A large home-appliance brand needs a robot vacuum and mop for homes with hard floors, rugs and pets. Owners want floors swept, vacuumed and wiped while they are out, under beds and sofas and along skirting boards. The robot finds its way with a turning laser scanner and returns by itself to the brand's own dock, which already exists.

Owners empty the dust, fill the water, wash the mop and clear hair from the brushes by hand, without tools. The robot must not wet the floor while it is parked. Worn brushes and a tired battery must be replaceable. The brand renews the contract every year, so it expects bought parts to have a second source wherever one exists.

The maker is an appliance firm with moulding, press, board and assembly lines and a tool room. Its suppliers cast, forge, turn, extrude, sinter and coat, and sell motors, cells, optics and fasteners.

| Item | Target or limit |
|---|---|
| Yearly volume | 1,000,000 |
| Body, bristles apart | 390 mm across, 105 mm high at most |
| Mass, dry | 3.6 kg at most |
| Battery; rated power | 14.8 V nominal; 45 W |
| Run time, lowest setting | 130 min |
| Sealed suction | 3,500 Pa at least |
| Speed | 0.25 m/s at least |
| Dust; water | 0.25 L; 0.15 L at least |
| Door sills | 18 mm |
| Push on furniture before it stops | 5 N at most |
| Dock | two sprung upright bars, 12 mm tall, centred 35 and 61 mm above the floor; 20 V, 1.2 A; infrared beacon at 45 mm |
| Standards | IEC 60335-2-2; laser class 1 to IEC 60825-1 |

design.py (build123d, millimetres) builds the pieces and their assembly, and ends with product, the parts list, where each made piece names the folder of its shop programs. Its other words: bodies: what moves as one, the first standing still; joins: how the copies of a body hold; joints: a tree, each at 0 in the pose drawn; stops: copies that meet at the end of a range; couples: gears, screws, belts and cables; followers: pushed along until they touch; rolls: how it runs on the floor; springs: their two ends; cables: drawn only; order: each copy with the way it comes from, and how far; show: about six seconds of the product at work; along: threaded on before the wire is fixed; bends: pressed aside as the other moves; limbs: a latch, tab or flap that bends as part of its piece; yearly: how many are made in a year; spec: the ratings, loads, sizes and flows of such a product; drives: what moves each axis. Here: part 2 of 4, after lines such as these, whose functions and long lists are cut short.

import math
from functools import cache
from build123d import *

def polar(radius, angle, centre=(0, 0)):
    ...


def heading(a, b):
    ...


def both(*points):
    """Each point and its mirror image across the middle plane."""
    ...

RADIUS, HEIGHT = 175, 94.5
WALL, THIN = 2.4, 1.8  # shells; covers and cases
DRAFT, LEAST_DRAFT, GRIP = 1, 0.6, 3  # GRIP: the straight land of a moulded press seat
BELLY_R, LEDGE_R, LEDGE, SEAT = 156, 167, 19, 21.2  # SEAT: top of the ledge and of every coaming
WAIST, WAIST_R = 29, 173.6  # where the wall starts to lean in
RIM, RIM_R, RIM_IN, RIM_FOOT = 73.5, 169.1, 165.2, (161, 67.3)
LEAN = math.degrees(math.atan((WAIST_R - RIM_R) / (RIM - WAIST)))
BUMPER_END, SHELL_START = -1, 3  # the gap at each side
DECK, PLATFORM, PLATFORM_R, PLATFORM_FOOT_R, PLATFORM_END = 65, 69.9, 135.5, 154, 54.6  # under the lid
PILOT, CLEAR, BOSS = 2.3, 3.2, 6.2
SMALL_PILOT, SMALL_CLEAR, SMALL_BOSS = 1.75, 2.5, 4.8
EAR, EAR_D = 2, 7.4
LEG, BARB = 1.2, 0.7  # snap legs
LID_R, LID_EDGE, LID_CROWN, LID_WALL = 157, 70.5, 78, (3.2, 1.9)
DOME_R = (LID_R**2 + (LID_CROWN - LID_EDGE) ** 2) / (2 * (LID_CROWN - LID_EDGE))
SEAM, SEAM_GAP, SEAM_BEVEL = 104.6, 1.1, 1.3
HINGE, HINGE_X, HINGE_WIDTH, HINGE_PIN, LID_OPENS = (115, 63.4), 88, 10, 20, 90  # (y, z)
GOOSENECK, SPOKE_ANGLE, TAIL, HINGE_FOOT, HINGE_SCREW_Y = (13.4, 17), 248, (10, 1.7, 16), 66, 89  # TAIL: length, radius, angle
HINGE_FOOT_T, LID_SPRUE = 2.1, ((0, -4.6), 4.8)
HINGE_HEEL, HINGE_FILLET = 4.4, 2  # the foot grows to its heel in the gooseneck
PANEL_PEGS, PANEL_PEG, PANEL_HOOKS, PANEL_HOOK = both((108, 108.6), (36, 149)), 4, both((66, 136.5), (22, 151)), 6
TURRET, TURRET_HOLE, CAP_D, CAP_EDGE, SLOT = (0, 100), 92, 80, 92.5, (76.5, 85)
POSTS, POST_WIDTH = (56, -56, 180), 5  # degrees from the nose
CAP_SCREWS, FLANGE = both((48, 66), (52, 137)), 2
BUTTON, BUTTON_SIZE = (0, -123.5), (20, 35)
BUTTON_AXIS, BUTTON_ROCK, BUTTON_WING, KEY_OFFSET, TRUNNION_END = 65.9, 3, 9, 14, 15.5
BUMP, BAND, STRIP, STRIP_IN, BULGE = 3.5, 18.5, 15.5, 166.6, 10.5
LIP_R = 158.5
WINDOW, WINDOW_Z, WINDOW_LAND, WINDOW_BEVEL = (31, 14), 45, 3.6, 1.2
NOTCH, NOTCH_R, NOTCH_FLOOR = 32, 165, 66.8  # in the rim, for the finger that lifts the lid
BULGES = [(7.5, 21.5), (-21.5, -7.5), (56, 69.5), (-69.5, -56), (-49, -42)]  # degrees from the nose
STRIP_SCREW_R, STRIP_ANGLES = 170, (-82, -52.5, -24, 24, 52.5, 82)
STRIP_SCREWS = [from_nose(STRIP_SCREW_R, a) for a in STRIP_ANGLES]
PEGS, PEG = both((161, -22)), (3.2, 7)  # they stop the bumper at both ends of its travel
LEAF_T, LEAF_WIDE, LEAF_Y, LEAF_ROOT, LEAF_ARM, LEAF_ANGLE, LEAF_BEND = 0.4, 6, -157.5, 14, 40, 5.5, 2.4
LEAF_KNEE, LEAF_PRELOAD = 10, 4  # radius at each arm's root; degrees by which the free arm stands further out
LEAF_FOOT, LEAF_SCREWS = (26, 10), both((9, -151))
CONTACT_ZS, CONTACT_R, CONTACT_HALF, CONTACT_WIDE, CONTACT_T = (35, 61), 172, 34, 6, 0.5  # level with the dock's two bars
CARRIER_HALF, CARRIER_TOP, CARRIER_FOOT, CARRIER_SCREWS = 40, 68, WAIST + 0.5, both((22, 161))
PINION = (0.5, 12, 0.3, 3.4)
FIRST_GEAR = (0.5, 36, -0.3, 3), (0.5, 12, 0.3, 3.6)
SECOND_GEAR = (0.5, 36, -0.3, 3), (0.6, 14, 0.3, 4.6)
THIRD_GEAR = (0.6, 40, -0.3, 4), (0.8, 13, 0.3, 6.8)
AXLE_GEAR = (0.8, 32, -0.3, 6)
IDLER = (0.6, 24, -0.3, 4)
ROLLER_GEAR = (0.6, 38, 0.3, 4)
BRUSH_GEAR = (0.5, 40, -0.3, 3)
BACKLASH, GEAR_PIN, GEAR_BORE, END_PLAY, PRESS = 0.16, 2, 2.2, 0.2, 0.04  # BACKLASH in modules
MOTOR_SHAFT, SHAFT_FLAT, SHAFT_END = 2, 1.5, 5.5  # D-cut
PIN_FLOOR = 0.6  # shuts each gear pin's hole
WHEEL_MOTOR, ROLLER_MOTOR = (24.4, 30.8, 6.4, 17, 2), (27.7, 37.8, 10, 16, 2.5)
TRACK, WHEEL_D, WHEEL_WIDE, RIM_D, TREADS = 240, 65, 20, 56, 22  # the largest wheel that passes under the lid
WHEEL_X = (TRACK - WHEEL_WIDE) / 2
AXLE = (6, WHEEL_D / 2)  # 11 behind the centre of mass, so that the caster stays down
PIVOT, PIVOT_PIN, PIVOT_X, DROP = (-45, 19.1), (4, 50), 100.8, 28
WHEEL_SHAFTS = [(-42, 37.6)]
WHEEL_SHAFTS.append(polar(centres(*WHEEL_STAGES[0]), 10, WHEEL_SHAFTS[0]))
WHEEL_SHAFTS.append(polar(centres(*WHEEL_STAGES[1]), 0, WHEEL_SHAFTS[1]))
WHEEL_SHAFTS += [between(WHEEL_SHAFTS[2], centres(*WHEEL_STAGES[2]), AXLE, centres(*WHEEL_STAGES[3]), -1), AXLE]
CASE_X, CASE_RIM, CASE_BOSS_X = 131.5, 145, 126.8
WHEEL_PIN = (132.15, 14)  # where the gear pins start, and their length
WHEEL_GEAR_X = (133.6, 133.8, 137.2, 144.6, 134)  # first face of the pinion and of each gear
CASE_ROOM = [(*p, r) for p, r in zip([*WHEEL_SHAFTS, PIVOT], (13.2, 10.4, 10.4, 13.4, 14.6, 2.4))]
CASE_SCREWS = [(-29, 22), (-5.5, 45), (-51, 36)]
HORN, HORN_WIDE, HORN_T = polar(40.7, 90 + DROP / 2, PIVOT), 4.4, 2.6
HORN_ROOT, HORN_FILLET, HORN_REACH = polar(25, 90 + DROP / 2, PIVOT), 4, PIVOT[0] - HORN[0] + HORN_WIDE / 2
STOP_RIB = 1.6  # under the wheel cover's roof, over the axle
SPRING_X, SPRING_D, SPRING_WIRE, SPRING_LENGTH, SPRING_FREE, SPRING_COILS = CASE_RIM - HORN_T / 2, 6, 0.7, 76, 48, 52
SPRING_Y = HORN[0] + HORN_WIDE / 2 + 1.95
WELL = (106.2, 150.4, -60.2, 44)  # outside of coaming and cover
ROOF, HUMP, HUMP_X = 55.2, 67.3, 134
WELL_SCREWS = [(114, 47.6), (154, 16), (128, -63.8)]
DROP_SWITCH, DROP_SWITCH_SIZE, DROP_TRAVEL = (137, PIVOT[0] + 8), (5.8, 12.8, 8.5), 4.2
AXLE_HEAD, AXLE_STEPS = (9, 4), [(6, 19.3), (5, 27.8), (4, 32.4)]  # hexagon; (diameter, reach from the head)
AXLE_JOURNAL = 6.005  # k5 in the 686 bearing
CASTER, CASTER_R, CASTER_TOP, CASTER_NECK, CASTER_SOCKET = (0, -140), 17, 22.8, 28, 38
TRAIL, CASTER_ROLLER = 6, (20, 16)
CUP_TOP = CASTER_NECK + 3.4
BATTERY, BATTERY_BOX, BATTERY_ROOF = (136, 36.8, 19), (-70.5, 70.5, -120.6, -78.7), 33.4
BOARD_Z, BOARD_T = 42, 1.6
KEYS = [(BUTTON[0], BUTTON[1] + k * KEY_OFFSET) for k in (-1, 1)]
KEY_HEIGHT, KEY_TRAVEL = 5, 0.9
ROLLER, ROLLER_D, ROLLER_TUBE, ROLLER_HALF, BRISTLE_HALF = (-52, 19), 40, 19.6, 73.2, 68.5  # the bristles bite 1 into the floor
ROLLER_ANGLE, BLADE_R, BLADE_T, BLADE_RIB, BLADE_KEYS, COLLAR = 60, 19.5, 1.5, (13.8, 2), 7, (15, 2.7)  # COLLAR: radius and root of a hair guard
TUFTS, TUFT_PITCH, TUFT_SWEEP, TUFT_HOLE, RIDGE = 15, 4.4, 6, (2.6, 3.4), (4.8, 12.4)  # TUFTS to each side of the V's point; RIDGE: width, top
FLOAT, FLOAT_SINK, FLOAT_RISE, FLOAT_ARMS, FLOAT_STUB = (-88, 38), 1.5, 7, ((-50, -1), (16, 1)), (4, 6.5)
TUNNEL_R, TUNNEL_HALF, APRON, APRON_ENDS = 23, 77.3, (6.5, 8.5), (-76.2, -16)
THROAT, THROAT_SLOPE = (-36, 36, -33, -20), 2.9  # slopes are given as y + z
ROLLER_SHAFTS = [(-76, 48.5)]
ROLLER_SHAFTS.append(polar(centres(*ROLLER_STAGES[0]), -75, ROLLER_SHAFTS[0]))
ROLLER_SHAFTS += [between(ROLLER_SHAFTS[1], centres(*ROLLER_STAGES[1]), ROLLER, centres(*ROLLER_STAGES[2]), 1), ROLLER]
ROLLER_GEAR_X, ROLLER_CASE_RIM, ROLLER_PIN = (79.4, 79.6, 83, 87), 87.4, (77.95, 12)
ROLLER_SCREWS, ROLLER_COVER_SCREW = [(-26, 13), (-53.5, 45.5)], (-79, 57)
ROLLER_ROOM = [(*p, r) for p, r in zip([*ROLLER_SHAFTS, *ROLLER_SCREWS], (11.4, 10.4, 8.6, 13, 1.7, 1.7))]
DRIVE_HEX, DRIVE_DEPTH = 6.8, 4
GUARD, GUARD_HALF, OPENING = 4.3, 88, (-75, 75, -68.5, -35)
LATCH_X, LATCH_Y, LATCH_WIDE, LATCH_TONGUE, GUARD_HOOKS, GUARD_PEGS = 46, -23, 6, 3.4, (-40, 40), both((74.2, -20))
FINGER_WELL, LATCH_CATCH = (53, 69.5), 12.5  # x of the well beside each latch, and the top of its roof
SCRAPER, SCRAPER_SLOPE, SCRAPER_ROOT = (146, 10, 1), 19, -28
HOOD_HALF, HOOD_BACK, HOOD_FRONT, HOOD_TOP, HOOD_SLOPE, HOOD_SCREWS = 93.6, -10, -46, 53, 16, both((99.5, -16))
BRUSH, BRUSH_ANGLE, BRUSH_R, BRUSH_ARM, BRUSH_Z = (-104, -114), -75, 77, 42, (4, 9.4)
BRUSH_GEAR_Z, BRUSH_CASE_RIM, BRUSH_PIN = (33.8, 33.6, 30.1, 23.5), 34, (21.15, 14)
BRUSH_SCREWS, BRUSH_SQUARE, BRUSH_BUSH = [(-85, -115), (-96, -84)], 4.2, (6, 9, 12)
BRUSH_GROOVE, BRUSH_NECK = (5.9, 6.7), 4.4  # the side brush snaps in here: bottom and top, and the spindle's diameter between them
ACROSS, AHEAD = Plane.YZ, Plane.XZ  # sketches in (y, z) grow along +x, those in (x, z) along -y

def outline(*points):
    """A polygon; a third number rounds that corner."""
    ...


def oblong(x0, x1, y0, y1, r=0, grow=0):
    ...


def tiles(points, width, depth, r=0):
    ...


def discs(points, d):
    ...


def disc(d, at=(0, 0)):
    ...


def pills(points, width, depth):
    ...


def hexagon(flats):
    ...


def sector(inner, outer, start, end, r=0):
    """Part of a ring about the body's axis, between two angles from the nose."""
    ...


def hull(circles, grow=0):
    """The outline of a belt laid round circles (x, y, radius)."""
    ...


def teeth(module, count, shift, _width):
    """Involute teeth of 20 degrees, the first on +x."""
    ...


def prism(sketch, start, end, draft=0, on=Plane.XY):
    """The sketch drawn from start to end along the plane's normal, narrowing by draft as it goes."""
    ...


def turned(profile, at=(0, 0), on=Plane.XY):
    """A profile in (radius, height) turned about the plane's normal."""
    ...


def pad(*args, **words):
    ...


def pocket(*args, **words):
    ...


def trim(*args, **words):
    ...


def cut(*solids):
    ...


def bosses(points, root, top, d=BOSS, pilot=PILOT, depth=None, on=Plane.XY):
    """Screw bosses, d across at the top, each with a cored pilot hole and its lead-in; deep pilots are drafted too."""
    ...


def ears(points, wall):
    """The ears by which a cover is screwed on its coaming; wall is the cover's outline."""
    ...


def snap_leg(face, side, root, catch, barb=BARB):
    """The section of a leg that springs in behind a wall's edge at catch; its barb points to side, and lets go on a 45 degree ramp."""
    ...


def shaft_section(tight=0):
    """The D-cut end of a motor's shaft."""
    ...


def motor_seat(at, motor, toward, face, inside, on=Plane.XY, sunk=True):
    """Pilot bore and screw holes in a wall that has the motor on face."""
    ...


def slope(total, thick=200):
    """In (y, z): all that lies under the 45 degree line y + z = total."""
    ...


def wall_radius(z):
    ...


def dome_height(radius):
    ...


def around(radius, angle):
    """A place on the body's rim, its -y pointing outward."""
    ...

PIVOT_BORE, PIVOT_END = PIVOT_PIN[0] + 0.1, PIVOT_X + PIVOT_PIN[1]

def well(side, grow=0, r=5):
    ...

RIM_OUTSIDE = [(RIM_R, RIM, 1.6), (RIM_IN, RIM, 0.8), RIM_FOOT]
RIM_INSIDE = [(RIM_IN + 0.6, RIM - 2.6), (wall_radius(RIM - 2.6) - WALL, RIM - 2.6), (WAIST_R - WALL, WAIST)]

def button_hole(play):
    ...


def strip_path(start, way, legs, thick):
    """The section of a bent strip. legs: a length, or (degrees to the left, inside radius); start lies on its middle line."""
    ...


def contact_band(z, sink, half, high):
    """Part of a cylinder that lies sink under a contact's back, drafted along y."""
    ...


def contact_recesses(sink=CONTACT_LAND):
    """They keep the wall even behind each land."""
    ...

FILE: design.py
def make_contact_carrier():
    """A piece of the rear wall that stands on the chassis, so that the contacts are wired and plugged before the shell comes down."""
    outside, inside = ([(0, WAIST), *[(wall_radius(z) - sink, z) for z in (WAIST, CARRIER_TOP)], (0, CARRIER_TOP)] for sink in (0, WALL))
    with BuildPart() as carrier:
        add(turned(outline(*outside)))
        trim(oblong(-CARRIER_HALF, CARRIER_HALF, WAIST, CARRIER_TOP), -150, -RADIUS, on=AHEAD)
        add([contact_band(z, 0, CONTACT_HALF + 3.4, CONTACT_WIDE + 4) for z in CONTACT_ZS])
        cut(turned(outline(*inside)), *contact_recesses())
        with BuildPart():  # forked feet, each with a gusset
            for x, y in CARRIER_SCREWS:
                root, top = (RADIUS - y) * math.tan(math.radians(LEAST_DRAFT)), CONTACT_ZS[1] - 5
                pad(oblong(x - 6, x + 6, CARRIER_FOOT, CARRIER_FOOT + EAR, grow=root), -RADIUS, 4 - y, LEAST_DRAFT, AHEAD)
                pad(oblong(x - math.copysign(4.6, x), x - math.copysign(6, x), CARRIER_FOOT, top, grow=root), -RADIUS, 4 - y, LEAST_DRAFT, AHEAD)
                pocket(hull([(x, y, CLEAR / 2), (x, y - 9, CLEAR / 2)]), WAIST, CARRIER_FOOT + EAR + 1)
            trim(outline((y - 4, WAIST), (RADIUS, WAIST), (RADIUS, top), (wall_radius(top) - 3, top), (y - 4, CARRIER_FOOT + EAR + 1)), -CARRIER_HALF, CARRIER_HALF, on=ACROSS)
            add(turned(outline(*[(max(r - 0.6, 0), z) for r, z in outside])), mode=Mode.INTERSECT)
        pocket(tiles(both(*[(CONTACT_HALF - 1, z) for z in CONTACT_ZS]), 2.6, CONTACT_WIDE + 0.1), -150, -RADIUS, on=AHEAD)
    return carrier.part


# ---- Lid, rear panel, turret cap, button ----


def dome(reach=LID_R):
    """The skin of lid and rear panel, thickest in the middle of its span."""
    middle, edge = LID_WALL
    with BuildSketch() as section:
        with BuildLine():
            top = ThreePointArc(*[(r, dome_height(r)) for r in (0, reach / 2, reach)])
            low = ThreePointArc(*[(r, dome_height(r) - middle + (middle - edge) * (r / reach) ** 2) for r in (0, reach / 2, reach)])
            Line(top @ 0, low @ 0)
            Line(top @ 1, low @ 1)
        make_face()
        fillet(section.vertices().group_by(Axis.X)[-1].sort_by(Axis.Y)[-1], 0.5)
    return turned(section.sketch)


def under_dome(depth):
    """All that lies more than depth under the dome; level beyond its edge."""
    with BuildSketch() as section:
        with BuildLine():
            arc = ThreePointArc(*[(r, dome_height(r) - depth) for r in (0, LID_R / 2, LID_R)])
            Polyline(arc @ 1, (2 * RADIUS, LID_EDGE - depth), (2 * RADIUS, 0), (0, 0), arc @ 0)
        make_face()
    return turned(section.sketch)


def seam():
    """All that lies behind the lid, whose rear edge is bevelled from below so that it lifts clear."""
    with BuildPart() as behind:
        rows = []
        for x in range(-120, 121, 20):
            land = dome_height(math.hypot(x, SEAM)) - 0.7
            rows.append(ACROSS.offset(x) * outline((SEAM - 4 * SEAM_BEVEL, land - 4), (SEAM, land), (SEAM + 1, land), (SEAM + 1, land - 4)).face())
        loft(rows)
        pad(oblong(-200, 200, SEAM, 200), DECK, HEIGHT)
    return behind.part


def make_lid():
    feet = both((HINGE_X, HINGE_SCREW_Y))
    with BuildPart() as lid:
        with BuildPart():  # ribs, rest pads and hinge bosses, all up to the skin
            pad(tiles([(0, -62), (0, -84)], 170, 1.3), LID_CROWN, PLATFORM + 1.2)
            pad(tiles(both((30, -73), (70, -73)), 1.3, 22), LID_CROWN, PLATFORM + 1.2)
            pad(discs(both((60, -108), (112, -20)), 3), LID_CROWN, PLATFORM)
            pad(discs(feet, SMALL_BOSS + 0.3), LID_CROWN, HINGE_FOOT, LEAST_DRAFT)
            pad(tiles([(x, y + 5) for x, y in feet], 1.5, 8), LID_CROWN, HINGE_FOOT, LEAST_DRAFT)
            add(turned(outline((0, DECK), (LID_R, DECK), *[(r, dome_height(r) - 1) for r in (LID_R, 120, 80, 40, 0)])), mode=Mode.INTERSECT)
        add(dome())
        pad(disc(LID_SPRUE[1], LID_SPRUE[0]), LID_CROWN - 1, HINGE_FOOT, 2)  # the sprue's stub hangs in a finger well of the box
        cut(seam(), button_hole(1.3))
        pocket(disc(TURRET_HOLE, TURRET), DECK, HEIGHT)
        pocket(discs(feet, SMALL_PILOT), HINGE_FOOT, HINGE_FOOT + 5.4)
    return lid.part


def make_rear_panel():
    with BuildPart() as panel:
        add(dome())
        trim(oblong(-200, 200, SEAM + SEAM_GAP, 200), DECK, HEIGHT)
        pocket(disc(TURRET_HOLE, TURRET), DECK, HEIGHT)
        r = PANEL_PEG / 2
        for at in PANEL_PEGS:  # hollow pegs, each with a shoulder
            top = dome_height(math.hypot(*at)) - 1.3
            add(turned(outline((0.85, top), (r + 0.4, top), (r + 0.3, DECK), (r, DECK), (r, DECK - 2.6), (r - 0.1, DECK - 4), (1, DECK - 4)), at))
        for x, y in PANEL_HOOKS:
            pad(snap_leg(y, -1, dome_height(math.hypot(x, y)) - 1.3, DECK - WALL, BARB - 0.1), x - PANEL_HOOK / 2, x + PANEL_HOOK / 2, on=ACROSS)
    return panel.part


def make_hinge_arm():
    """A gooseneck on a spoke, and a tail that stops the open lid. Its origin is on the hinge's axis."""
    inner, outer = GOOSENECK
    foot, screw, elbow = HINGE_FOOT - HINGE[1], HINGE_SCREW_Y - HINGE[0], polar((inner + outer) / 2, SPOKE_ANGLE)
    with BuildPart() as arm:
        with BuildSketch(ACROSS) as side:
            Circle(outer)
            Circle(inner, mode=Mode.SUBTRACT)
            add(outline((0, 0), (0, foot), (-2 * outer, foot), polar(2 * outer, SPOKE_ANGLE)), mode=Mode.INTERSECT)
            add(hull([(0, 0, 2), (*elbow, (outer - inner) / 2 - 0.02)]))
            add(hull([(0, 0, TAIL[1]), (*polar(TAIL[0], TAIL[2]), TAIL[1])]))
            add(outline((screw - 3.5, foot), (screw - 3.5, foot - HINGE_FOOT_T), (screw + 2.5, foot - HINGE_FOOT_T), (-inner - 1, foot - HINGE_HEEL), (-inner - 1, foot)))
            for corner in ((-outer, foot - HINGE_HEEL), polar(inner, SPOKE_ANGLE - 10)):  # under the heel, and in the elbow
                fillet(side.vertices().sort_by_distance((*corner, 0))[0], HINGE_FILLET)
            Circle(3.3)
            Circle((3 - PRESS / 2) / 2, mode=Mode.SUBTRACT)
        extrude(amount=HINGE_WIDTH / 2, both=True)
        pocket(disc(SMALL_CLEAR, (0, screw)), foot - 3, foot)
    return arm.part


def make_turret_cap():
    r, collar = CAP_D / 2, TURRET_HOLE / 2 - 1.4
    with BuildPart() as cap:
        pad(outline(*[(x, TURRET[1] + y, 5) for x, y in ((52, -44.8), (69.5, -8), (69.5, 20), (54, 43), (20, 47.5), (-20, 47.5), (-54, 43), (-69.5, 20), (-69.5, -8), (-52, -44.8))]),
            DECK, DECK + FLANGE)
        pocket(disc(2 * r + 3.4, TURRET), DECK, DECK + FLANGE)
        add(turned(outline((r + 1.7, DECK), (collar, DECK), (collar, DECK + FLANGE), (r + 2.6, SLOT[0], 0.8), (r + 0.3, SLOT[0])), TURRET))
        with BuildPart():  # the cap, domed a little
            with BuildSketch(Plane.XZ) as section:
                with BuildLine():
                    rise = HEIGHT - CAP_EDGE
                    for sink in (0, 2):
                        edge = r - 0.7 - sink * 0.9
                        ThreePointArc((0, HEIGHT - sink), (edge / 2, HEIGHT - sink - rise / 4), (edge, CAP_EDGE - sink))
                    Polyline((r - 0.7, CAP_EDGE), (r, SLOT[1]), (r - 2, SLOT[1]), (r - 2.5, CAP_EDGE - 2))
                    Line((0, HEIGHT), (0, HEIGHT - 2))
                make_face()
                fillet(section.vertices().sort_by_distance((r - 0.7, CAP_EDGE, 0))[0], 1)
            with BuildPart(mode=Mode.PRIVATE) as top:
                revolve(section.sketch, Axis.Z)
            add(Pos(*TURRET) * top.part)
        add(turret_posts())
        pocket(discs(CAP_SCREWS, SMALL_CLEAR), DECK, DECK + FLANGE)
    return cap.part


def turret_posts():
    r = CAP_D / 2
    post = outline((r + 1.9, SLOT[0] - 0.5), (r - 0.2, SLOT[1] + 1.5), (r - 2, SLOT[1] + 1.5), (r - 2, SLOT[1]), (r - 1.2, SLOT[0] - 0.5))
    return [Pos(*TURRET) * Rot(0, 0, angle - 90) * prism(post, -POST_WIDTH / 2, POST_WIDTH / 2, on=AHEAD) for angle in POSTS]


def make_button():
    """A rocker: the front end is the power key, the rear end the home key."""
    top = dome_height(-BUTTON[1])
    face = Plane(Pos(*BUTTON, top) * Rot(math.degrees(math.asin(-BUTTON[1] / DOME_R)), 0, 0))
    flange = PLATFORM - WALL - BUTTON_WING * math.tan(math.radians(BUTTON_ROCK))
    with BuildPart() as button:
        pad(pills([BUTTON], *BUTTON_SIZE), BUTTON_AXIS, top + 3, LEAST_DRAFT)
        split(bisect_by=face, keep=Keep.BOTTOM)
        fillet(button.faces().sort_by(Axis.Z)[-1].edges(), 0.6)
        pad(tiles([BUTTON], BUTTON_SIZE[0] + 4.6, 2 * BUTTON_WING), BUTTON_AXIS, flange)
        pad(disc(3, (BUTTON[1], BUTTON_AXIS)), -TRUNNION_END, TRUNNION_END, on=ACROSS)
        with BuildPart(mode=Mode.SUBTRACT):
            pad(pills([BUTTON], BUTTON_SIZE[0] - 3.4, BUTTON_SIZE[1] - 3.4), BUTTON_AXIS - 2, top + 3, LEAST_DRAFT)
            split(bisect_by=face.offset(-THIN), keep=Keep.BOTTOM)
        for (x, y), side in zip(KEYS, (-1, 1)):  # a post on each key, run into the end wall
            pad(pills([(x, y + side * 0.8)], 2.8, 4.4), dome_height(-y) - 1.2, BOARD_Z + BOARD_T + KEY_HEIGHT + 0.02, LEAST_DRAFT)
    return button.part


# ---- Bumper ----

WINDOW_PLANE = Plane(Pos(0, -wall_radius(WINDOW_Z), WINDOW_Z) * Rot(90 - LEAN, 0, 0))  # on the skin; its normal points out


def window_hole():
    return prism(pills([(0, WINDOW_Z)], WINDOW[0] + 3, WINDOW[1] + 3), wall_radius(WINDOW_Z) + 9, wall_radius(WINDOW_Z) - 5, 9, AHEAD)


def behind_bumper():
    return prism(outline((BUMPER_END, 0), (BUMPER_END, BAND), (BUMPER_END - 0.6, RIM), (BUMPER_END - 0.6, 150), (200, 150), (200, 0)), -200, 200, on=ACROSS)


def make_bumper():
    lip = DECK + 0.3
    with BuildPart() as bumper:
        add(turned(outline((RADIUS, BAND), (RADIUS - 0.3, WAIST - 0.4), (WAIST_R, WAIST + 0.3), *RIM_OUTSIDE, (LIP_R, RIM_FOOT[1]), (LIP_R, lip),
                           (RIM_FOOT[0] + 1.2, lip), *RIM_INSIDE, (RADIUS - 2.6, BAND))))
        cut(behind_bumper())
        with BuildPart():  # screw bosses that run out in the leaning wall, and a flat land for the window
            add([around(STRIP_SCREW_R, a) * prism(oblong(-2.8, 2.8, -4, 2.85), RIM - 2, BAND, LEAST_DRAFT) for a in STRIP_ANGLES])
            with BuildPart():
                pad(oblong(-22, 22, -WINDOW_Z, 27), -WINDOW_LAND, 0, on=WINDOW_PLANE)
                pocket(oblong(-30, 30, -200, 0), 0, WAIST + 5)
            add(turned(outline((0, BAND), (RADIUS - 1, BAND), (WAIST_R - 1, WAIST), (RIM_R - 1, RIM), (0, RIM))), mode=Mode.INTERSECT)
        pocket(discs(STRIP_SCREWS, SMALL_PILOT), BAND, BAND + 8)
        with BuildPart():  # the rim's inner slope steps back at the nose
            add(turned(outline((RIM_FOOT[0], lip), (RIM_R - 1, lip), (RIM_R - 1, RIM - 2), (RIM_IN - 0.6, RIM - 2), (RIM_FOOT[0], NOTCH_FLOOR))))
            trim(oblong(-NOTCH / 2 - 1.5, NOTCH / 2 + 1.5, -RADIUS, 0), RIM, lip, DRAFT)
        with BuildPart(mode=Mode.SUBTRACT):
            add(turned(outline((0, NOTCH_FLOOR), (NOTCH_R - 0.2, NOTCH_FLOOR, 0.8), (NOTCH_R, RIM), (0, RIM))))
            trim(oblong(-NOTCH / 2, NOTCH / 2, -RADIUS, 0), RIM, lip, DRAFT)
        cut(window_hole())
        skin = bumper.faces().sort_by_distance(WINDOW_PLANE.from_local_coords((WINDOW[0], 0, 5)))[0]
        chamfer(skin.inner_wires()[0].edges(), WINDOW_BEVEL)
    return bumper.part


def make_window():
    """It lies on the land inside the bumper; its origin is on that face."""
    with BuildPart() as window:
        pad(pills([(0, 0)], WINDOW[0] + 6, WINDOW[1] + 5), 0, -1.4)
        pad(pills([(0, -0.35)], WINDOW[0] - 1.6, WINDOW[1] - 1.7), 0, 1.4, 3)
    return window.part


def make_bumper_strip():
    with BuildPart() as strip:
        add(turned(outline((STRIP_IN, BAND), (RADIUS - 0.5, BAND), (RADIUS - 0.5, STRIP, 1.5), (STRIP_IN, STRIP))))
        for start, end in ((26, 34), (-34, -26), (77, 90), (-90, -77)):  # tongues that slide under the chassis' ledge
            pad(sector(BELLY_R + 2.8 + BUMP * math.cos(math.radians(min(abs(start), abs(end)))), STRIP_IN + 1, start, end), BAND, STRIP + 0.6)
        pocket(oblong(-200, 200, BUMPER_END, 200), 0, HEIGHT)
        for start, end in BULGES:
            with BuildPart() as bulge:
                pad(sector(STRIP_IN, 172.6, start, end, 2), STRIP, BULGE, 8)
                fillet(bulge.faces().sort_by(Axis.Z)[0].edges(), 1.3)
            pocket(sector(STRIP_IN + 2, 170.6, start + 0.9, end - 0.9), BAND, BULGE + 2, DRAFT)
        pad(pills(PEGS, *PEG), BAND, SEAT + 0.6)
        pocket(discs(STRIP_SCREWS, SMALL_CLEAR), STRIP, BAND)
        pocket(discs(STRIP_SCREWS, 4.6), STRIP, STRIP + 1.5)
    return strip.part


LEAF_RISE = 0.8  # straight neck between the foot's bend and the blade


def make_bumper_spring():
    """A foot, screwed to the caster cup, and a blade whose two arms press the bumper forward."""
    low = CUP_TOP + LEAF_T + LEAF_BEND + LEAF_RISE
    with BuildPart() as spring:
        pad(strip_path((0, LEAF_Y), 0, [LEAF_ROOT, (-LEAF_ANGLE, LEAF_KNEE), LEAF_ARM], LEAF_T), low, low + LEAF_WIDE)
        mirror(about=Plane.YZ)
        heel = LEAF_Y + LEAF_BEND + LEAF_T / 2 + LEAF_FOOT[1]
        pad(strip_path((heel, CUP_TOP + LEAF_T / 2), 180, [LEAF_FOOT[1], (-90, LEAF_BEND), LEAF_RISE], LEAF_T), -LEAF_FOOT[0] / 2, LEAF_FOOT[0] / 2, on=ACROSS)
        pocket(discs(LEAF_SCREWS, SMALL_CLEAR), CUP_TOP, low)
    return spring.part


# ---- Gears ----


def compound_gear(wheel, pinion):
    with BuildPart() as gear:
        pad(teeth(*wheel), 0, wheel[3])
        pad(teeth(*pinion), wheel[3], wheel[3] + pinion[3])
        pocket(disc(GEAR_BORE), 0, wheel[3] + pinion[3])
    return gear.part


def make_pinion():
    with BuildPart() as pinion:
        pad(teeth(*PINION), 0, PINION[3])
        pocket(shaft_section(PRESS), 0, PINION[3])
    return pinion.part


def make_first_gear():
    return compound_gear(*FIRST_GEAR)


def make_second_gear():
    return compound_gear(*SECOND_GEAR)


def make_third_gear():
    return compound_gear(*THIRD_GEAR)


def make_axle_gear():
    start = CASE_X + THIN - WHEEL_GEAR_X[4]  # the hub bears on the bearing's inner ring
    with BuildPart() as gear:
        pad(teeth(*AXLE_GEAR), 0, AXLE_GEAR[3])
        pocket(disc(18.4), AXLE_GEAR[3], 2.6, 2)
        pad(disc(9.4), 2.6, start + AXLE_STEPS[1][1] - AXLE_STEPS[0][1])
        pad(disc(8), start, 0)
        pocket(disc(AXLE_STEPS[1][0] - 2 * PRESS), start, 10)
        pocket(disc(AXLE_STEPS[0][0] + 0.1), start, start + 0.7, 40)
    return gear.part


def make_idler():
    with BuildPart() as gear:
        pad(teeth(*IDLER), 0, IDLER[3])
        pocket(disc(GEAR_BORE), 0, IDLER[3])
    return gear.part


def make_roller_gear():
    """Its journal runs in a 688 bearing, and its hexagon drives the roller."""
    shoulder = ROLLER_GEAR_X[3] - TUNNEL_HALF - THIN
    nose = ROLLER_GEAR_X[3] - ROLLER_HALF - 0.1
    with BuildPart() as gear:
        pad(teeth(*ROLLER_GEAR), 0, ROLLER_GEAR[3])
        pad(disc(10.2), ROLLER_GEAR[3], shoulder, DRAFT)
        pad(disc(8 + PRESS / 2), shoulder, shoulder + 5)
        pad(hexagon(DRIVE_HEX), shoulder + 5, nose + DRIVE_DEPTH, DRAFT)
        chamfer(gear.faces().sort_by(Axis.Z)[-1].edges(), 0.5)
        pocket(disc(4.2), 0, nose + DRIVE_DEPTH - 2, LEAST_DRAFT)
    return gear.part


def make_brush_gear():
    """The side brush's output gear and spindle, with a square for the brush."""
    with BuildPart() as gear:
        pad(teeth(*BRUSH_GEAR), 0, BRUSH_GEAR[3])
        pad(disc(8.6), 0, SEAT + THIN + 0.1 - BRUSH_GEAR_Z[3])
        pad(disc(BRUSH_BUSH[0] - 0.1), 0, -GRIP)
        pad(disc(BRUSH_BUSH[0] - 0.1), -GRIP, BRUSH_Z[1] - BRUSH_GEAR_Z[3], LEAST_DRAFT)
        end, neck = BRUSH_Z[0] + 1.1 - BRUSH_GEAR_Z[3], BRUSH_NECK / 2
        low, high = [z - BRUSH_GEAR_Z[3] for z in BRUSH_GROOVE]
        with BuildPart():  # the groove and the cone at the end cut only the square's corners
            pad(tiles([(0, 0)], BRUSH_SQUARE, BRUSH_SQUARE, 0.6), 0, end)
            add(turned(outline((0, 0), (3, 0), (3, high), (neck, high), (neck, low), (2.8, low), (neck, end), (0, end))), mode=Mode.INTERSECT)
        pocket(disc(2.8), BRUSH_GEAR[3], end + 4, DRAFT)
    return gear.part


def phases(shafts, stages, last=0):
    """How each gear of a train is turned so that all teeth mesh, from the motor's pinion to the output."""
    angles = [last]
    for k in reversed(range(len(stages))):
        line, (small, large) = heading(shafts[k + 1], shafts[k]), stages[k]
        angles.insert(0, line + 180 + 180 / small[1] + (line - angles[0]) * large[1] / small[1])
    return angles


def gear_pins(points, spans, wall, outside, end, bore, on):
    """In a case or its cover: a thrust boss up to each gear's face, and a blind hole for the pin, which ends at end."""
    way = math.copysign(1, outside - wall)
    for point, face in zip(points, spans):
        if abs(face - wall) > 0.05:
            pad(disc(3.9, point), wall, face, DRAFT, on)
        if way * (outside - end) < PIN_FLOOR:
            pad(disc(4.4, point), outside, end + way * (PIN_FLOOR + 0.05), DRAFT, on)
        pocket(disc(bore, point), end + way * 0.05, face, on=on)


# ---- Wheel module ----

WHEEL_GEAR_SPANS = [(WHEEL_GEAR_X[1], WHEEL_GEAR_X[1] + FIRST_GEAR[0][3] + FIRST_GEAR[1][3]),
                    (WHEEL_GEAR_X[2], WHEEL_GEAR_X[2] + SECOND_GEAR[0][3] + SECOND_GEAR[1][3]),
                    (WHEEL_GEAR_X[3] - THIRD_GEAR[0][3] - THIRD_GEAR[1][3], WHEEL_GEAR_X[3])]
COLUMN_TOP = CASE_RIM - 2


def horn_outline():
    """The horn on the case's wall, with a fillet behind it."""
    with BuildSketch() as sketch:
        add(hull(CASE_ROOM, THIN - 0.05))
        add(hull([(*HORN, HORN_WIDE / 2), (*HORN_ROOT, HORN_ROOT[0] - PIVOT[0] + HORN_REACH)]))
        fillet(sketch.vertices().sort_by_distance((HORN_ROOT[0], ROOF - 3, 0))[0], HORN_FILLET)
    return sketch.sketch

def make_left_gear_case():
    """The gearbox is also the wheel's swing arm."""
    floor, motor = CASE_X + THIN, WHEEL_SHAFTS[0]
    with BuildPart() as case:
        pad(hull(CASE_ROOM, THIN), CASE_RIM, CASE_X, LEAST_DRAFT, ACROSS)
        pad(horn_outline(), CASE_RIM, CASE_RIM - HORN_T, on=ACROSS)
        pocket(hull(CASE_ROOM), CASE_RIM, floor, LEAST_DRAFT, ACROSS)
        pocket(disc(1.6, HORN), CASE_RIM, CASE_X, on=ACROSS)  # eye for the spring's hook
        # Motor sleeve and pivot tube
        pad(disc(WHEEL_MOTOR[0] + 3.9, motor), CASE_X, WHEEL_X + 6, LEAST_DRAFT, ACROSS)
        for end in (CASE_RIM, WELL[0] + THIN + 0.3):
            pad(disc(7.9, PIVOT), floor, end, LEAST_DRAFT, ACROSS)
        pad(hull([(*motor, 1.3), (*PIVOT, 1.3)]), CASE_X, WHEEL_X + 6, LEAST_DRAFT, ACROSS)
        pocket(disc(WHEEL_MOTOR[0] + 0.7, motor), WHEEL_X + 6, CASE_X, LEAST_DRAFT, ACROSS)
        pocket(disc(PIVOT_PIN[0] + 0.2, PIVOT), WELL[0], CASE_RIM, on=ACROSS)
        pocket(disc(PIVOT_PIN[0] + 0.9, PIVOT), CASE_RIM, WELL[0] + 7, LEAST_DRAFT, ACROSS)  # it bears at this end, and in the cover
        motor_seat(motor, WHEEL_MOTOR, WHEEL_SHAFTS[1], CASE_X, floor, ACROSS)
        # Seat of a 686 bearing, 13 x 5; the boss reaches into the wheel's dish
        pad(disc(16.8, AXLE), CASE_X, CASE_BOSS_X, DRAFT, ACROSS)
        pocket(disc(13 - 2 * PRESS, AXLE), floor, floor - 5, on=ACROSS)
        pocket(disc(13.6, AXLE), floor, floor - 0.3, 45, ACROSS)
        pocket(disc(11, AXLE), floor, CASE_BOSS_X, on=ACROSS)
        gear_pins(WHEEL_SHAFTS[1:4], [a - END_PLAY for a, _ in WHEEL_GEAR_SPANS], floor, CASE_X, WHEEL_PIN[0], GEAR_PIN - PRESS, ACROSS)
        bosses(CASE_SCREWS, floor, COLUMN_TOP, SMALL_BOSS, SMALL_PILOT, on=ACROSS)
    return case.part


def make_left_gear_cover():
    face = CASE_RIM + THIN
    with BuildPart() as cover:
        pad(hull(CASE_ROOM, THIN), CASE_RIM, face, on=ACROSS)
        pad(disc(8, PIVOT), CASE_RIM, WELL[1] - THIN - 0.3, on=ACROSS)
        with BuildPart():  # wells for the screw heads, which also pilot the cover
            pad(discs(CASE_SCREWS, 7), CASE_RIM, COLUMN_TOP, on=ACROSS)
            trim(hull(CASE_ROOM, -0.15), CASE_RIM, COLUMN_TOP, on=ACROSS)
        pad(disc(8, AXLE), CASE_RIM, WHEEL_X + AXLE_HEAD[1] + AXLE_STEPS[1][1] + 0.7, on=ACROSS)
        pocket(disc(AXLE_STEPS[2][0] + 0.15, AXLE), face, CASE_X, on=ACROSS)
        pocket(disc(PIVOT_PIN[0] + 0.2, PIVOT), CASE_X, WELL[1], on=ACROSS)
        gear_pins(WHEEL_SHAFTS[1:4], [b + END_PLAY for _, b in WHEEL_GEAR_SPANS], CASE_RIM, face, sum(WHEEL_PIN), GEAR_PIN + 0.05, ACROSS)
        pad(disc(3, WHEEL_SHAFTS[0]), CASE_RIM, CASE_X + SHAFT_END + 0.4, DRAFT, ACROSS)  # keeps the pinion on its shaft
        pocket(discs(CASE_SCREWS, 4.6), face, CASE_RIM - 0.2, on=ACROSS)
        pocket(discs(CASE_SCREWS, SMALL_CLEAR), face, COLUMN_TOP, on=ACROSS)
    return cover.part


def motor_arch():
    """The gap in a wheel cover's inner wall in which the motor swings."""
    y, z = WHEEL_SHAFTS[0]
    return prism(outline((y - 13.6, SEAT), (y - 13.2, z + 13.6, 10), (y + 21.6, z + 13.6, 14), (y + 22.4, SEAT)), WELL[0] - 2, WELL[0] + 4, on=ACROSS)


def make_left_wheel_cover():
    x0, x1, y0, y1 = WELL
    with BuildPart() as cover:
        for sink, mode in ((0, Mode.ADD), (THIN, Mode.SUBTRACT)):
            with BuildPart(mode=mode):
                pad(oblong(x0, HUMP_X, y0, y1, 5 - sink, -sink), SEAT, RIM, LEAST_DRAFT)
                pad(oblong(x0, x1, y0, y1, 5 - sink, -sink), SEAT, ROOF - sink, LEAST_DRAFT)
                crown = HUMP - sink * 0.85
                hump = [(-80, 0), (-80, ROOF - sink), (-32, ROOF - sink), (-13.5, crown), (14.5, crown), (46, 42.5 - sink), (46, 0)]
                trim(outline(*[(AXLE[0] + y, z) for y, z in hump]), 0, RADIUS, on=ACROSS)
        pocket(oblong(x0 + 2.5, HUMP_X - 2.5, AXLE[0] - 12, AXLE[0] + 13, 1), HUMP, HUMP - THIN)  # over the tyre the shell's deck is the roof, 2.5 clear
        cut(motor_arch())
        # The outer wall lies on the pivot pin, and a lug behind the pin's end keeps it in
        lug = (PIVOT[0] - 0.9, PIVOT[0] + 1.9)
        pad(oblong(x1 - 1, PIVOT_END + 2.2, *lug), SEAT, SEAT + EAR)
        pad(oblong(PIVOT_END + 0.2, PIVOT_END + 2.2, *lug), SEAT, PIVOT[1] - 0.3)
        with BuildPart():  # with the wheel up, the robot stands by this rib on the gear case
            pad(oblong(HUMP_X - THIN, x1 - 1, AXLE[0] - STOP_RIB / 2, AXLE[0] + STOP_RIB / 2), ROOF - 1, AXLE[1], LEAST_DRAFT)
            pocket(hull(CASE_ROOM, THIN), x0, x1, on=ACROSS)
        # The horn's slot: its rear end stops the dropped wheel. Behind it, the post for the spring's hook
        pocket(oblong(SPRING_X - 1.8, SPRING_X + 1.8, PIVOT[0] - HORN_REACH - 0.5, PIVOT[0] + HORN_REACH + 0.03), ROOF - 3, ROOF)
        anchor = SPRING_Y + SPRING_LENGTH
        pad(oblong(SPRING_X - 2, SPRING_X + 2, anchor, anchor + 2.6, 1), ROOF, HORN[1] + 3.4)
        pad(oblong(SPRING_X - 0.7, SPRING_X + 0.7, anchor + 2, anchor + 9), ROOF, HORN[1] - 1)
        # Socket of the wheel drop switch
        pad(tiles([DROP_SWITCH], DROP_SWITCH_SIZE[0] + 0.6, DROP_SWITCH_SIZE[1] + 2.6), ROOF, ROOF + 4)
        pocket(tiles([DROP_SWITCH], DROP_SWITCH_SIZE[0] + 1, DROP_SWITCH_SIZE[1]), ROOF, RIM)
        pocket(disc(4 - PRESS, DROP_SWITCH), ROOF - 3, ROOF)
        ears(WELL_SCREWS, well(1))
    return cover.part


def other_side(part):
    with BuildPart() as mirrored:
        mirror(part, about=Plane.YZ)
    return mirrored.part


def make_right_gear_case():
    return other_side(make_left_gear_case())


def make_right_gear_cover():
    return other_side(make_left_gear_cover())


def make_right_wheel_cover():
    return other_side(make_left_wheel_cover())


@cache
def make_wheel_hub():
    """A dish, open toward the gearbox; z runs outward from the wheel's inner face."""
    nose = CASE_X + THIN - 5 - WHEEL_X
    with BuildPart() as hub:
        pad(disc(RIM_D), 0, WHEEL_WIDE, LEAST_DRAFT)
        with PolarLocations(RIM_D / 2, 11) as keys:  # they key the tyre
            places = list(keys.locations)
        add([place * prism(oblong(-1.5, 1, -1.2, 1.2), 0, WHEEL_WIDE, LEAST_DRAFT) for place in places])
        pocket(disc(RIM_D - 4.4), WHEEL_WIDE, 2.2, LEAST_DRAFT)
        add([Rot(0, 0, a) * prism(oblong(0, RIM_D / 2 - 1.5, -0.8, 0.8), 2, 14, LEAST_DRAFT) for a in range(0, 360, 60)])
        pad(disc(14.4), 2, AXLE_HEAD[1] + 2.2, DRAFT)
        pad(disc(10.6), 2, nose - 2.2, DRAFT)
        pad(disc(8.1), 2, nose)
        pocket(hexagon(AXLE_HEAD[0] + 0.1), 0, AXLE_HEAD[1], LEAST_DRAFT)
        pocket(disc(AXLE_STEPS[0][0] - PRESS), 0, nose)
        pocket(disc(AXLE_STEPS[0][0] + 0.45), nose, AXLE_HEAD[1] + GRIP, DRAFT)
    return hub.part


def make_tyre():
    half = WHEEL_WIDE / 2
    with BuildPart() as tyre:
        add(turned(outline((RIM_D / 2 - 1, 0), (WHEEL_D / 2 - 0.3, 0, 1.2), (WHEEL_D / 2, half), (WHEEL_D / 2 - 0.3, WHEEL_WIDE, 1.2), (RIM_D / 2 - 1, WHEEL_WIDE))))
        groove = outline((WHEEL_D / 2 - 1.8, -1.3), (WHEEL_D / 2 + 1, -2.4), (WHEEL_D / 2 + 1, 2.4), (WHEEL_D / 2 - 1.8, 1.3))
        cut(*[Rot(0, 0, 180 / TREADS * (k + 0.5)) * prism(groove, k % 2 * WHEEL_WIDE, half, DRAFT) for k in range(2 * TREADS)])
        cut(make_wheel_hub())
    return tyre.part


def axle_profile(journal=AXLE_JOURNAL):
    """(radius, z) from the head's seat to the tip; each step is a cone, as it is extruded."""
    steps = [(journal, AXLE_STEPS[0][1]), *AXLE_STEPS[1:]]
    points = [(journal / 2, 0)]
    for (d, reach), (next_d, _) in zip(steps, steps[1:]):
        points += [(d / 2, reach), (next_d / 2, reach + 0.6)]
    d, reach = steps[-1]
    return [*points, (d / 2, reach - 0.4), (d / 2 - 0.4, reach), (0, reach)]


def make_axle():
    with BuildPart() as axle:
        pad(hexagon(AXLE_HEAD[0]), 0, -AXLE_HEAD[1])
        add(turned(outline((0, 0), *axle_profile())))
    return axle.part


def make_wheel_spring():
    # A tension spring as fitted
    with BuildPart() as spring:
        pad(disc(SPRING_D), 0, SPRING_LENGTH)
        pocket(disc(SPRING_D - 2 * SPRING_WIRE), 0, SPRING_LENGTH)
    return spring.part


# ---- Caster ----

CASTER_AXLE = (TRAIL, CASTER_ROLLER[0] / 2)
STEM_PROFILE = [(0, 1.4), (3.2, 1.4), (3.5, 1.1), (3.5, 0), (2, 0), (2, -15.6), (1.6, -16), (0, -16)]


def make_caster_fork():
    """A bowl, cored from above, with a hood for the roller."""
    gap, roof = CASTER_ROLLER[1] / 2 + 0.5, CASTER_TOP - THIN
    bowl = turned(outline((0, 5), (CASTER_R - 5, 5, 4), (CASTER_R - 0.6, 13, 10), (CASTER_R, CASTER_TOP), (0, CASTER_TOP)))
    with BuildPart() as fork:
        add(bowl)
        with BuildPart(mode=Mode.SUBTRACT):
            add(turned(outline((0, 6.8), (CASTER_R - 6, 6.8, 3), (CASTER_R - 2.4, 13.5, 9), (CASTER_R - THIN, CASTER_TOP), (0, CASTER_TOP))))
            pocket(oblong(-gap - 2.3, gap + 2.3, TRAIL - 13.4, 30, 2), 5, CASTER_TOP + 1, LEAST_DRAFT)
        pocket(oblong(-gap - 0.2, gap + 0.2, TRAIL - 11.4, 30, 1), 4, roof, LEAST_DRAFT)
        pad(disc(8), CASTER_TOP, CASTER_NECK, DRAFT)
        pocket(disc(4 - 2 * PRESS), roof, CASTER_NECK)
        pocket(disc(3 - 2 * PRESS, CASTER_AXLE), -CASTER_R, CASTER_R, on=ACROSS)
    return fork.part


def make_caster_roller():
    r, half = CASTER_ROLLER[0] / 2, CASTER_ROLLER[1] / 2
    with BuildPart() as roller:
        with BuildSketch(Plane.XZ):
            with BuildLine():
                ThreePointArc((r - 2, -half), (r, 0), (r - 2, half))
                Polyline((r - 2, half), (1.6, half), (1.6, -half), (r - 2, -half))
            make_face()
            for side in (1, -1):  # cored from both ends
                add(outline((3.6, side * half), (r - 3.6, side * half), (r - 3.8, side * 1.2), (3.8, side * 1.2)), mode=Mode.SUBTRACT)
        revolve(axis=Axis.Z)
    return roller.part


def make_caster_stem():
    with BuildPart() as stem:
        add(turned(outline(*STEM_PROFILE)))
    return stem.part


# ---- Roller unit ----

ROLLER_GEAR_SPANS = [(ROLLER_GEAR_X[1], ROLLER_GEAR_X[1] + SECOND_GEAR[0][3] + SECOND_GEAR[1][3]), (ROLLER_GEAR_X[2], ROLLER_GEAR_X[2] + IDLER[3])]
CAP_WIDE = ROLLER_TUBE + 4
HEEL = BATTERY_ROOF + (BATTERY_BOX[3] - FLOAT[0]) * math.tan(math.radians(FLOAT_SINK))


def arch(centre, radius, foot):
    """In (y, z): round on top, with drafted legs down to foot."""
    spread = (centre[1] - foot) * math.tan(math.radians(DRAFT))
    with BuildSketch() as sketch:
        add(hull([(*centre, radius), (centre[0], foot, radius + spread)]))
        add(oblong(centre[0] - 50, centre[0] + 50, foot - 50, foot), mode=Mode.SUBTRACT)
    return sketch.sketch


def throat(grow=0):
    return oblong(*THROAT, 4 + grow, grow)


def slope_cap(total):
    """Closes the suction passage on the slope y + z = total."""
    return prism(throat(1), APRON[0], RIM, LEAST_DRAFT) & prism(slope(total), -50, 50, on=ACROSS)


def float_arm_slab(x):
    return prism(oblong(x - 1.8, x + 1.8, FLOAT[0] - 6, ROLLER[0]), APRON[0], HOOD_TOP, LEAST_DRAFT)


def end_cap_notch():
    return prism(arch(ROLLER, CAP_WIDE / 2, APRON[0]), -TUNNEL_HALF + 3, -TUNNEL_HALF - 2, on=ACROSS)


def finger_wells():
    """Open to the rear and toward the latch, so that a fingertip gets behind its leg."""
    return [prism(oblong(side * FINGER_WELL[0], side * FINGER_WELL[1], SCRAPER_ROOT, APRON_ENDS[1]), APRON[0], LATCH_CATCH - 2) for side in (1, -1)]


def make_roller_housing():
    y, z = FLOAT
    with BuildPart() as housing:
        pad(arch(ROLLER, TUNNEL_R, APRON[0]), -TUNNEL_HALF - 1, TUNNEL_HALF, on=ACROSS)
        trim(oblong(-TUNNEL_HALF - 0.4, 100, -100, 0), APRON[0], HOOD_TOP, LEAST_DRAFT)
        pad(oblong(-TUNNEL_HALF - 0.4, TUNNEL_HALF, *APRON_ENDS), *APRON)
        with BuildPart():  # throat, cut off parallel to the hood
            pad(throat(2), APRON[0], HOOD_TOP, LEAST_DRAFT)
            trim(slope(THROAT_SLOPE), -50, 50, on=ACROSS)
        for x, side in FLOAT_ARMS:  # pivot arms; over a hollow their heels come down on the battery compartment
            with BuildPart():
                pad(outline((ROLLER[0] - 22, APRON[1]), (APRON_ENDS[0], APRON[1]), (APRON_ENDS[0] - 1, HEEL), (y + 5, HEEL), (y + 4, z - 3.4),
                            (y, z - 3.4), (y, z + 3.4), (ROLLER[0] - 6, z + 3.4)), x - 3, x + 3, on=ACROSS)
                pad(disc(7.2, FLOAT), x - 3, x + 3, on=ACROSS)
                add(float_arm_slab(x), mode=Mode.INTERSECT)
            pad(disc(FLOAT_STUB[0], FLOAT), x, x + side * FLOAT_STUB[1], on=ACROSS)
        for screw in ROLLER_SCREWS:  # bosses for the gear case, each carried down to the housing
            pad(arch(screw, SMALL_BOSS / 2, max(APRON[0], screw[1] - 7)), TUNNEL_HALF, TUNNEL_HALF - 6.5, on=ACROSS)
        for side in (1, -1):  # the latches catch on the roofs of the finger wells
            pad(oblong(side * FINGER_WELL[0], side * (FINGER_WELL[1] + 2), SCRAPER_ROOT - 2, APRON_ENDS[1]), APRON[0], LATCH_CATCH)
        cut(*finger_wells())
        with BuildPart(mode=Mode.SUBTRACT):
            pad(arch(ROLLER, TUNNEL_R - 2, APRON[0]), -TUNNEL_HALF, TUNNEL_HALF, on=ACROSS)
            trim(oblong(THIN - TUNNEL_HALF - 0.4, TUNNEL_HALF - 1.5, -100, 0), APRON[0], HOOD_TOP, LEAST_DRAFT)
        pocket(throat(0.3), APRON[0], HOOD_TOP, LEAST_DRAFT)
        cut(end_cap_notch())
        pocket(disc(19.6, ROLLER), TUNNEL_HALF, TUNNEL_HALF - 3, on=ACROSS)  # pilots the gear case
        pocket(discs(ROLLER_SCREWS, SMALL_PILOT), TUNNEL_HALF, TUNNEL_HALF - 5.4, on=ACROSS)
        pocket(tiles(both((FINGER_WELL[0] - 6.5, LATCH_Y)), 13, LATCH_WIDE + 0.6), *APRON)
        pocket(disc(3.15, GUARD_PEGS[0]), *APRON)  # a hole and a slot locate the guard
        pocket(pills(GUARD_PEGS[1:], 3.8, 3.15), *APRON)
    return housing.part


def make_roller_gear_case():
    floor = TUNNEL_HALF + THIN
    with BuildPart() as case:
        pad(hull(ROLLER_ROOM, THIN), ROLLER_CASE_RIM, TUNNEL_HALF, LEAST_DRAFT, ACROSS)
        pocket(hull(ROLLER_ROOM), ROLLER_CASE_RIM, floor, LEAST_DRAFT, ACROSS)
        pad(discs(ROLLER_SCREWS, 5.6), floor, ROLLER_CASE_RIM, LEAST_DRAFT, ACROSS)
        pocket(discs(ROLLER_SCREWS, SMALL_CLEAR + 0.2), ROLLER_CASE_RIM, TUNNEL_HALF, LEAST_DRAFT, ACROSS)
        bosses([ROLLER_COVER_SCREW], floor, ROLLER_CASE_RIM, SMALL_BOSS, SMALL_PILOT, on=ACROSS)
        # Seat of a 688 bearing, 16 x 5
        pad(disc(19.4, ROLLER), TUNNEL_HALF, floor - 5.7, LEAST_DRAFT, ACROSS)
        pocket(disc(16 - 2 * PRESS, ROLLER), floor, floor - 5, on=ACROSS)
        pocket(disc(16.6, ROLLER), floor, floor - 0.3, 45, ACROSS)
        pocket(disc(14, ROLLER), floor, ROLLER_HALF, on=ACROSS)
        motor_seat(ROLLER_SHAFTS[0], ROLLER_MOTOR, ROLLER_SHAFTS[1], TUNNEL_HALF, floor, ACROSS, sunk=False)
        gear_pins(ROLLER_SHAFTS[1:3], [a - END_PLAY for a, _ in ROLLER_GEAR_SPANS], floor, TUNNEL_HALF, ROLLER_PIN[0], GEAR_PIN - PRESS / 2, ACROSS)
    return case.part


def make_roller_gear_cover():
    face = ROLLER_CASE_RIM + 1.6
    with BuildPart() as cover:
        pad(hull(ROLLER_ROOM, THIN), ROLLER_CASE_RIM, face, on=ACROSS)
        pad(disc(3.9, ROLLER), ROLLER_CASE_RIM, ROLLER_CASE_RIM - 3, on=ACROSS)  # steadies the output gear
        gear_pins(ROLLER_SHAFTS[1:3], [b + END_PLAY for _, b in ROLLER_GEAR_SPANS], ROLLER_CASE_RIM, face, sum(ROLLER_PIN), GEAR_PIN + 0.05, ACROSS)
        pad(disc(3, ROLLER_SHAFTS[0]), ROLLER_CASE_RIM, TUNNEL_HALF + SHAFT_END + 0.4, DRAFT, ACROSS)  # keeps the pinion on its shaft
        pocket(discs([*ROLLER_SCREWS, ROLLER_COVER_SCREW], SMALL_CLEAR), ROLLER_CASE_RIM, face, on=ACROSS)
    return cover.part


def tuft_places():
    """In (x, z): a V that sweeps the dirt toward the middle."""
    return [(TUFT_SWEEP * (2 * abs(k) / TUFTS - 1), k * TUFT_PITCH) for k in range(-TUFTS, TUFTS + 1)]


def roller_end_cores():
    """The room of the long core and the short one, and the way that each draws out."""
    return [(prism(disc(17), ROLLER_HALF - DRIVE_DEPTH - 2, -ROLLER_HALF - 30), "-Z"), (prism(disc(17), ROLLER_HALF - DRIVE_DEPTH - 1, ROLLER_HALF + 30), "+Z")]


@cache
def make_roller_core():
    """A tube along z with two ribs for the blades and two ridges for the tufts; a hexagon socket at the driven end, a 688 bearing in the other."""
    (wide, top), (bore, deep) = RIDGE, TUFT_HOLE
    middle = [(TUFT_SWEEP, -BRISTLE_HALF), (-TUFT_SWEEP, 0), (TUFT_SWEEP, BRISTLE_HALF)]
    vee = outline(*[(x + wide / 2, z) for x, z in middle], *[(x - wide / 2, z) for x, z in reversed(middle)])
    keys = both(*[(BLADE_RIB[0] - 2, (2 * k + 1 - BLADE_KEYS) * BRISTLE_HALF / BLADE_KEYS) for k in range(BLADE_KEYS)])
    with BuildPart() as core:
        pad(disc(ROLLER_TUBE), -ROLLER_HALF, ROLLER_HALF)
        pad(tiles([(0, 0)], 2 * BLADE_RIB[0], BLADE_RIB[1]), -BRISTLE_HALF, BRISTLE_HALF)
        pocket(discs(keys, 1.8), -BLADE_RIB[1], BLADE_RIB[1], on=AHEAD)  # the blades' rubber flows through these
        for turn in (Rot(0, 0, 0), Rot(0, 0, 180)):
            add(turn * prism(vee, 4, top, LEAST_DRAFT, AHEAD))
            cut(turn * prism(discs(tuft_places(), bore), top, top - deep, DRAFT, AHEAD))
        pocket(disc(16 - 2 * PRESS), -ROLLER_HALF, 5 - ROLLER_HALF)
        pocket(disc(16.6), -ROLLER_HALF, 0.3 - ROLLER_HALF, 45)
        pocket(disc(15), -ROLLER_HALF, ROLLER_HALF - DRIVE_DEPTH - 2.6, LEAST_DRAFT)
        pocket(hexagon(DRIVE_HEX + 0.2), ROLLER_HALF, ROLLER_HALF - DRIVE_DEPTH - 0.4)
        pocket(hexagon(DRIVE_HEX + 1.2), ROLLER_HALF, ROLLER_HALF - 0.5, 45)
        pocket(discs([polar(6.6, a) for a in range(30, 360, 60)], 2.8), ROLLER_HALF, ROLLER_HALF - DRIVE_DEPTH - 0.4, DRAFT)  # core out the thick end
    return core.part


def make_roller_blade():
    """Both blades in one shot over the core's ribs, joined at each end by a collar that keeps hair off the bearings."""
    (radius, root), flank = COLLAR, BLADE_RIB[1] / 2 + 1
    section = [(BLADE_RIB[0] + 0.4, flank), (BLADE_RIB[0] + 1.6, BLADE_T / 2), (BLADE_R, BLADE_T / 2 - 0.15)]
    section += [(x, -y) for x, y in reversed(section)]
    with BuildPart() as blade:
        pad(outline(*section, *[(-x, -y) for x, y in section]), -BRISTLE_HALF, BRISTLE_HALF)
        for side in (1, -1):
            add(turned(outline(*[(r, side * (BRISTLE_HALF + z)) for r, z in ((0, 0), (radius, 0), (radius, root - 1.2), (ROLLER_TUBE / 2, root), (0, root))])))
        pocket(disc(ROLLER_TUBE), -ROLLER_HALF, ROLLER_HALF)
        cut(make_roller_core())
    return blade.part


def make_bristle_row():
    """Nylon tufts, each stapled into its hole and trimmed to the roller's diameter; they spread until their tips meet."""
    (bore, deep), top = TUFT_HOLE, RIDGE[1]
    tuft = turned(outline((0, top - deep), (bore / 2 - deep * math.tan(math.radians(DRAFT)), top - deep), (bore / 2, top), (TUFT_PITCH * 0.72, ROLLER_D / 2), (0, ROLLER_D / 2)))
    with BuildPart() as row:
        add([AHEAD.location * Pos(*at) * tuft for at in tuft_places()])
        trim(disc(ROLLER_D), -ROLLER_HALF, ROLLER_HALF)
        trim(disc(2 * ROLLER_D), 0.1 - BRISTLE_HALF, BRISTLE_HALF - 0.1)
    return row.part


def make_end_cap():
    """It drops into the housing's notch, where the guard shuts it in. Its skirt laps over the roller's end, and its slit stub pulls out of the bearing by hand."""
    face, tip = -ROLLER_HALF - 0.8, 5 - ROLLER_HALF
    with BuildPart() as cap:
        pad(arch(ROLLER, CAP_WIDE / 2 - 0.1, APRON[0] + 0.1), face, face - 5, on=ACROSS)
        pocket(arch(ROLLER, CAP_WIDE / 2 - 1.9, APRON[0] + THIN), face - 5, face - 2, on=ACROSS)
        pad(disc(CAP_WIDE - 0.4, ROLLER), face, -BRISTLE_HALF - COLLAR[1] - 0.5, on=ACROSS)
        pocket(disc(ROLLER_TUBE + 0.8, ROLLER), face, tip, on=ACROSS)
        pad(disc(10, ROLLER), face, -ROLLER_HALF, on=ACROSS)
        pad(disc(8 + 2 * PRESS, ROLLER), face, tip, on=ACROSS)
        chamfer(cap.faces().sort_by(Axis.X)[-1].edges(), 0.4)
        pocket(disc(4.4, ROLLER), tip, face, on=ACROSS)
        pocket(tiles([ROLLER], 9, 1.2), tip, -ROLLER_HALF, on=ACROSS)
    return cap.part


def guard_hook_windows():
    """Each leaves its hook on a long, springy bar."""
    return prism(tiles([(x, APRON_ENDS[0] + 0.9) for x in GUARD_HOOKS], 34, 2.2), GUARD - 1, APRON[1] + 0.05, DRAFT)


def make_roller_guard():
    front, back = APRON_ENDS[0] - 1.6, APRON_ENDS[1]
    ramp = math.tan(math.radians(SCRAPER_SLOPE))
    with BuildPart() as guard:
        plan = outline((-67, front, 3), (67, front, 3), (GUARD_HALF, -63, 3), (GUARD_HALF, back, 5), (-GUARD_HALF, back, 5), (-GUARD_HALF, -63, 3))
        pad(plan, APRON[0], APRON[0] - 1)
        pad(plan, APRON[0] - 1, GUARD, 30)  # rides over sills
        pad(outline((SCRAPER_ROOT, GUARD), (OPENING[3], GUARD), (OPENING[3], GUARD - (SCRAPER_ROOT - OPENING[3]) * ramp)), -SCRAPER[0] / 2, SCRAPER[0] / 2, on=ACROSS)
        pocket(oblong(*OPENING, 2, 0.2), 0, APRON[0], DRAFT)
        pocket(oblong(TUNNEL_HALF - 0.3, 100, ROLLER[0] - 13, ROLLER[0] + 18), 0, APRON[0])  # the gear case's belly
        pad(tiles([(-ROLLER_HALF - 7, ROLLER[0])], 2, 16), APRON[0], APRON[0] + 5, DRAFT)  # keeps the roller on its hexagon
        hook = APRON_ENDS[0] - 0.1
        for x in GUARD_HOOKS:
            pad(outline((front + 0.2, APRON[0]), (hook, APRON[0]), (hook, APRON[1] + 0.05), (hook + 0.85, APRON[1] + 0.05), (hook + 0.85, APRON[1] + 0.4),
                        (hook - 0.4, APRON[1] + 2.2), (front + 0.3, APRON[1] + 2.2)), x - 5, x + 5, on=ACROSS)
        cut(guard_hook_windows())
        pad(discs(GUARD_PEGS, 3), *APRON, DRAFT)  # keep the hooks engaged
        for side in (1, -1):  # finger notches
            pocket(oblong(side * (LATCH_X + 2), side * FINGER_WELL[1], SCRAPER_ROOT + 0.2, 0, 2), 0, APRON[0])
        pocket(tiles(both((LATCH_X - LATCH_TONGUE, LATCH_Y)), 1.5, LATCH_WIDE + 0.1), APRON[0], APRON[0] - 0.8)  # locates each latch for its weld
    return guard.part


def make_guard_latch():
    """A hairpin spring in (x, y): the foot is welded to the guard, and the free leg catches on the housing."""
    catch, tip = LATCH_CATCH - APRON[0] + 0.05, GUARD - APRON[0] + 0.1
    with BuildPart() as latch:
        pad(strip_path((-0.7, 0), 90, [11.8, (-180, 2.9), 11.8 - tip], 1.2), -LATCH_WIDE / 2, LATCH_WIDE / 2)
        pad(oblong(6.5, 8.1, tip, tip + 1.2), -LATCH_WIDE / 2, LATCH_WIDE / 2)  # the finger pulls the guard off by this lip
        pad(oblong(-5.6, -0.1, 0, 1.6), -LATCH_WIDE / 2, LATCH_WIDE / 2)
        pad(oblong(-LATCH_TONGUE - 0.7, -LATCH_TONGUE + 0.7, -0.8, 0), -LATCH_WIDE / 2, LATCH_WIDE / 2)
        pad(outline((6.5, catch), (7.7, catch), (7.7, catch + 0.5), (6.5, catch + 3.4)), -LATCH_WIDE / 2, LATCH_WIDE / 2)
    return latch.part


def make_scraper():
    with BuildPart() as scraper:
        pad(oblong(-SCRAPER[0] / 2, SCRAPER[0] / 2, -SCRAPER[1], 0, 0.5), -SCRAPER[2], 0)
    return scraper.part


def hood_front():
    """All that lies ahead of the hood's open front."""
    return prism(outline((-90, 0), (HOOD_FRONT - 0.4, 0), (HOOD_FRONT + 0.8, RIM), (-90, RIM)), -150, 150, on=ACROSS)


def mouth():
    return prism(throat(), SEAT, RIM)


def make_roller_hood():
    with BuildPart() as hood:
        for sink, mode in ((0, Mode.ADD), (2, Mode.SUBTRACT)):
            with BuildPart(mode=mode):
                pad(oblong(-HOOD_HALF, HOOD_HALF, -70, HOOD_BACK, 0, -sink), SEAT, HOOD_TOP - sink, LEAST_DRAFT)
                trim(slope(HOOD_SLOPE - sink * math.sqrt(2)), -150, 150, on=ACROSS)
        cut(hood_front(), mouth())
        ears(HOOD_SCREWS, oblong(-HOOD_HALF, HOOD_HALF, HOOD_FRONT, HOOD_BACK))
    return hood.part


def make_mouth_seal():
    """A skirt that slides in the floating throat, buttoned into the hood by a bead, a tight waist and a flange."""
    under = HOOD_SLOPE - 2 * math.sqrt(2)
    with BuildPart() as seal:
        for grow, low, high in ((0, THROAT_SLOPE - 8, under), (0.7, under - 1.2, under), (0.3, under, HOOD_SLOPE), (1, HOOD_SLOPE, HOOD_SLOPE + 1.4)):
            with BuildPart():
                pad(throat(grow), 0, RIM)
                trim(slope(high), -50, 50, on=ACROSS)
                pocket(slope(low), -50, 50, on=ACROSS)
        pocket(throat(-1.1), 0, RIM)
        front, back = THROAT[2:]  # the skirt is longest at the back, where the throat sinks furthest
        pocket(outline((front, 0), (front, THROAT_SLOPE - 1.5 - front), (back, THROAT_SLOPE - 4.8 - back), (back, 0)), -50, 50, on=ACROSS)
    return seal.part
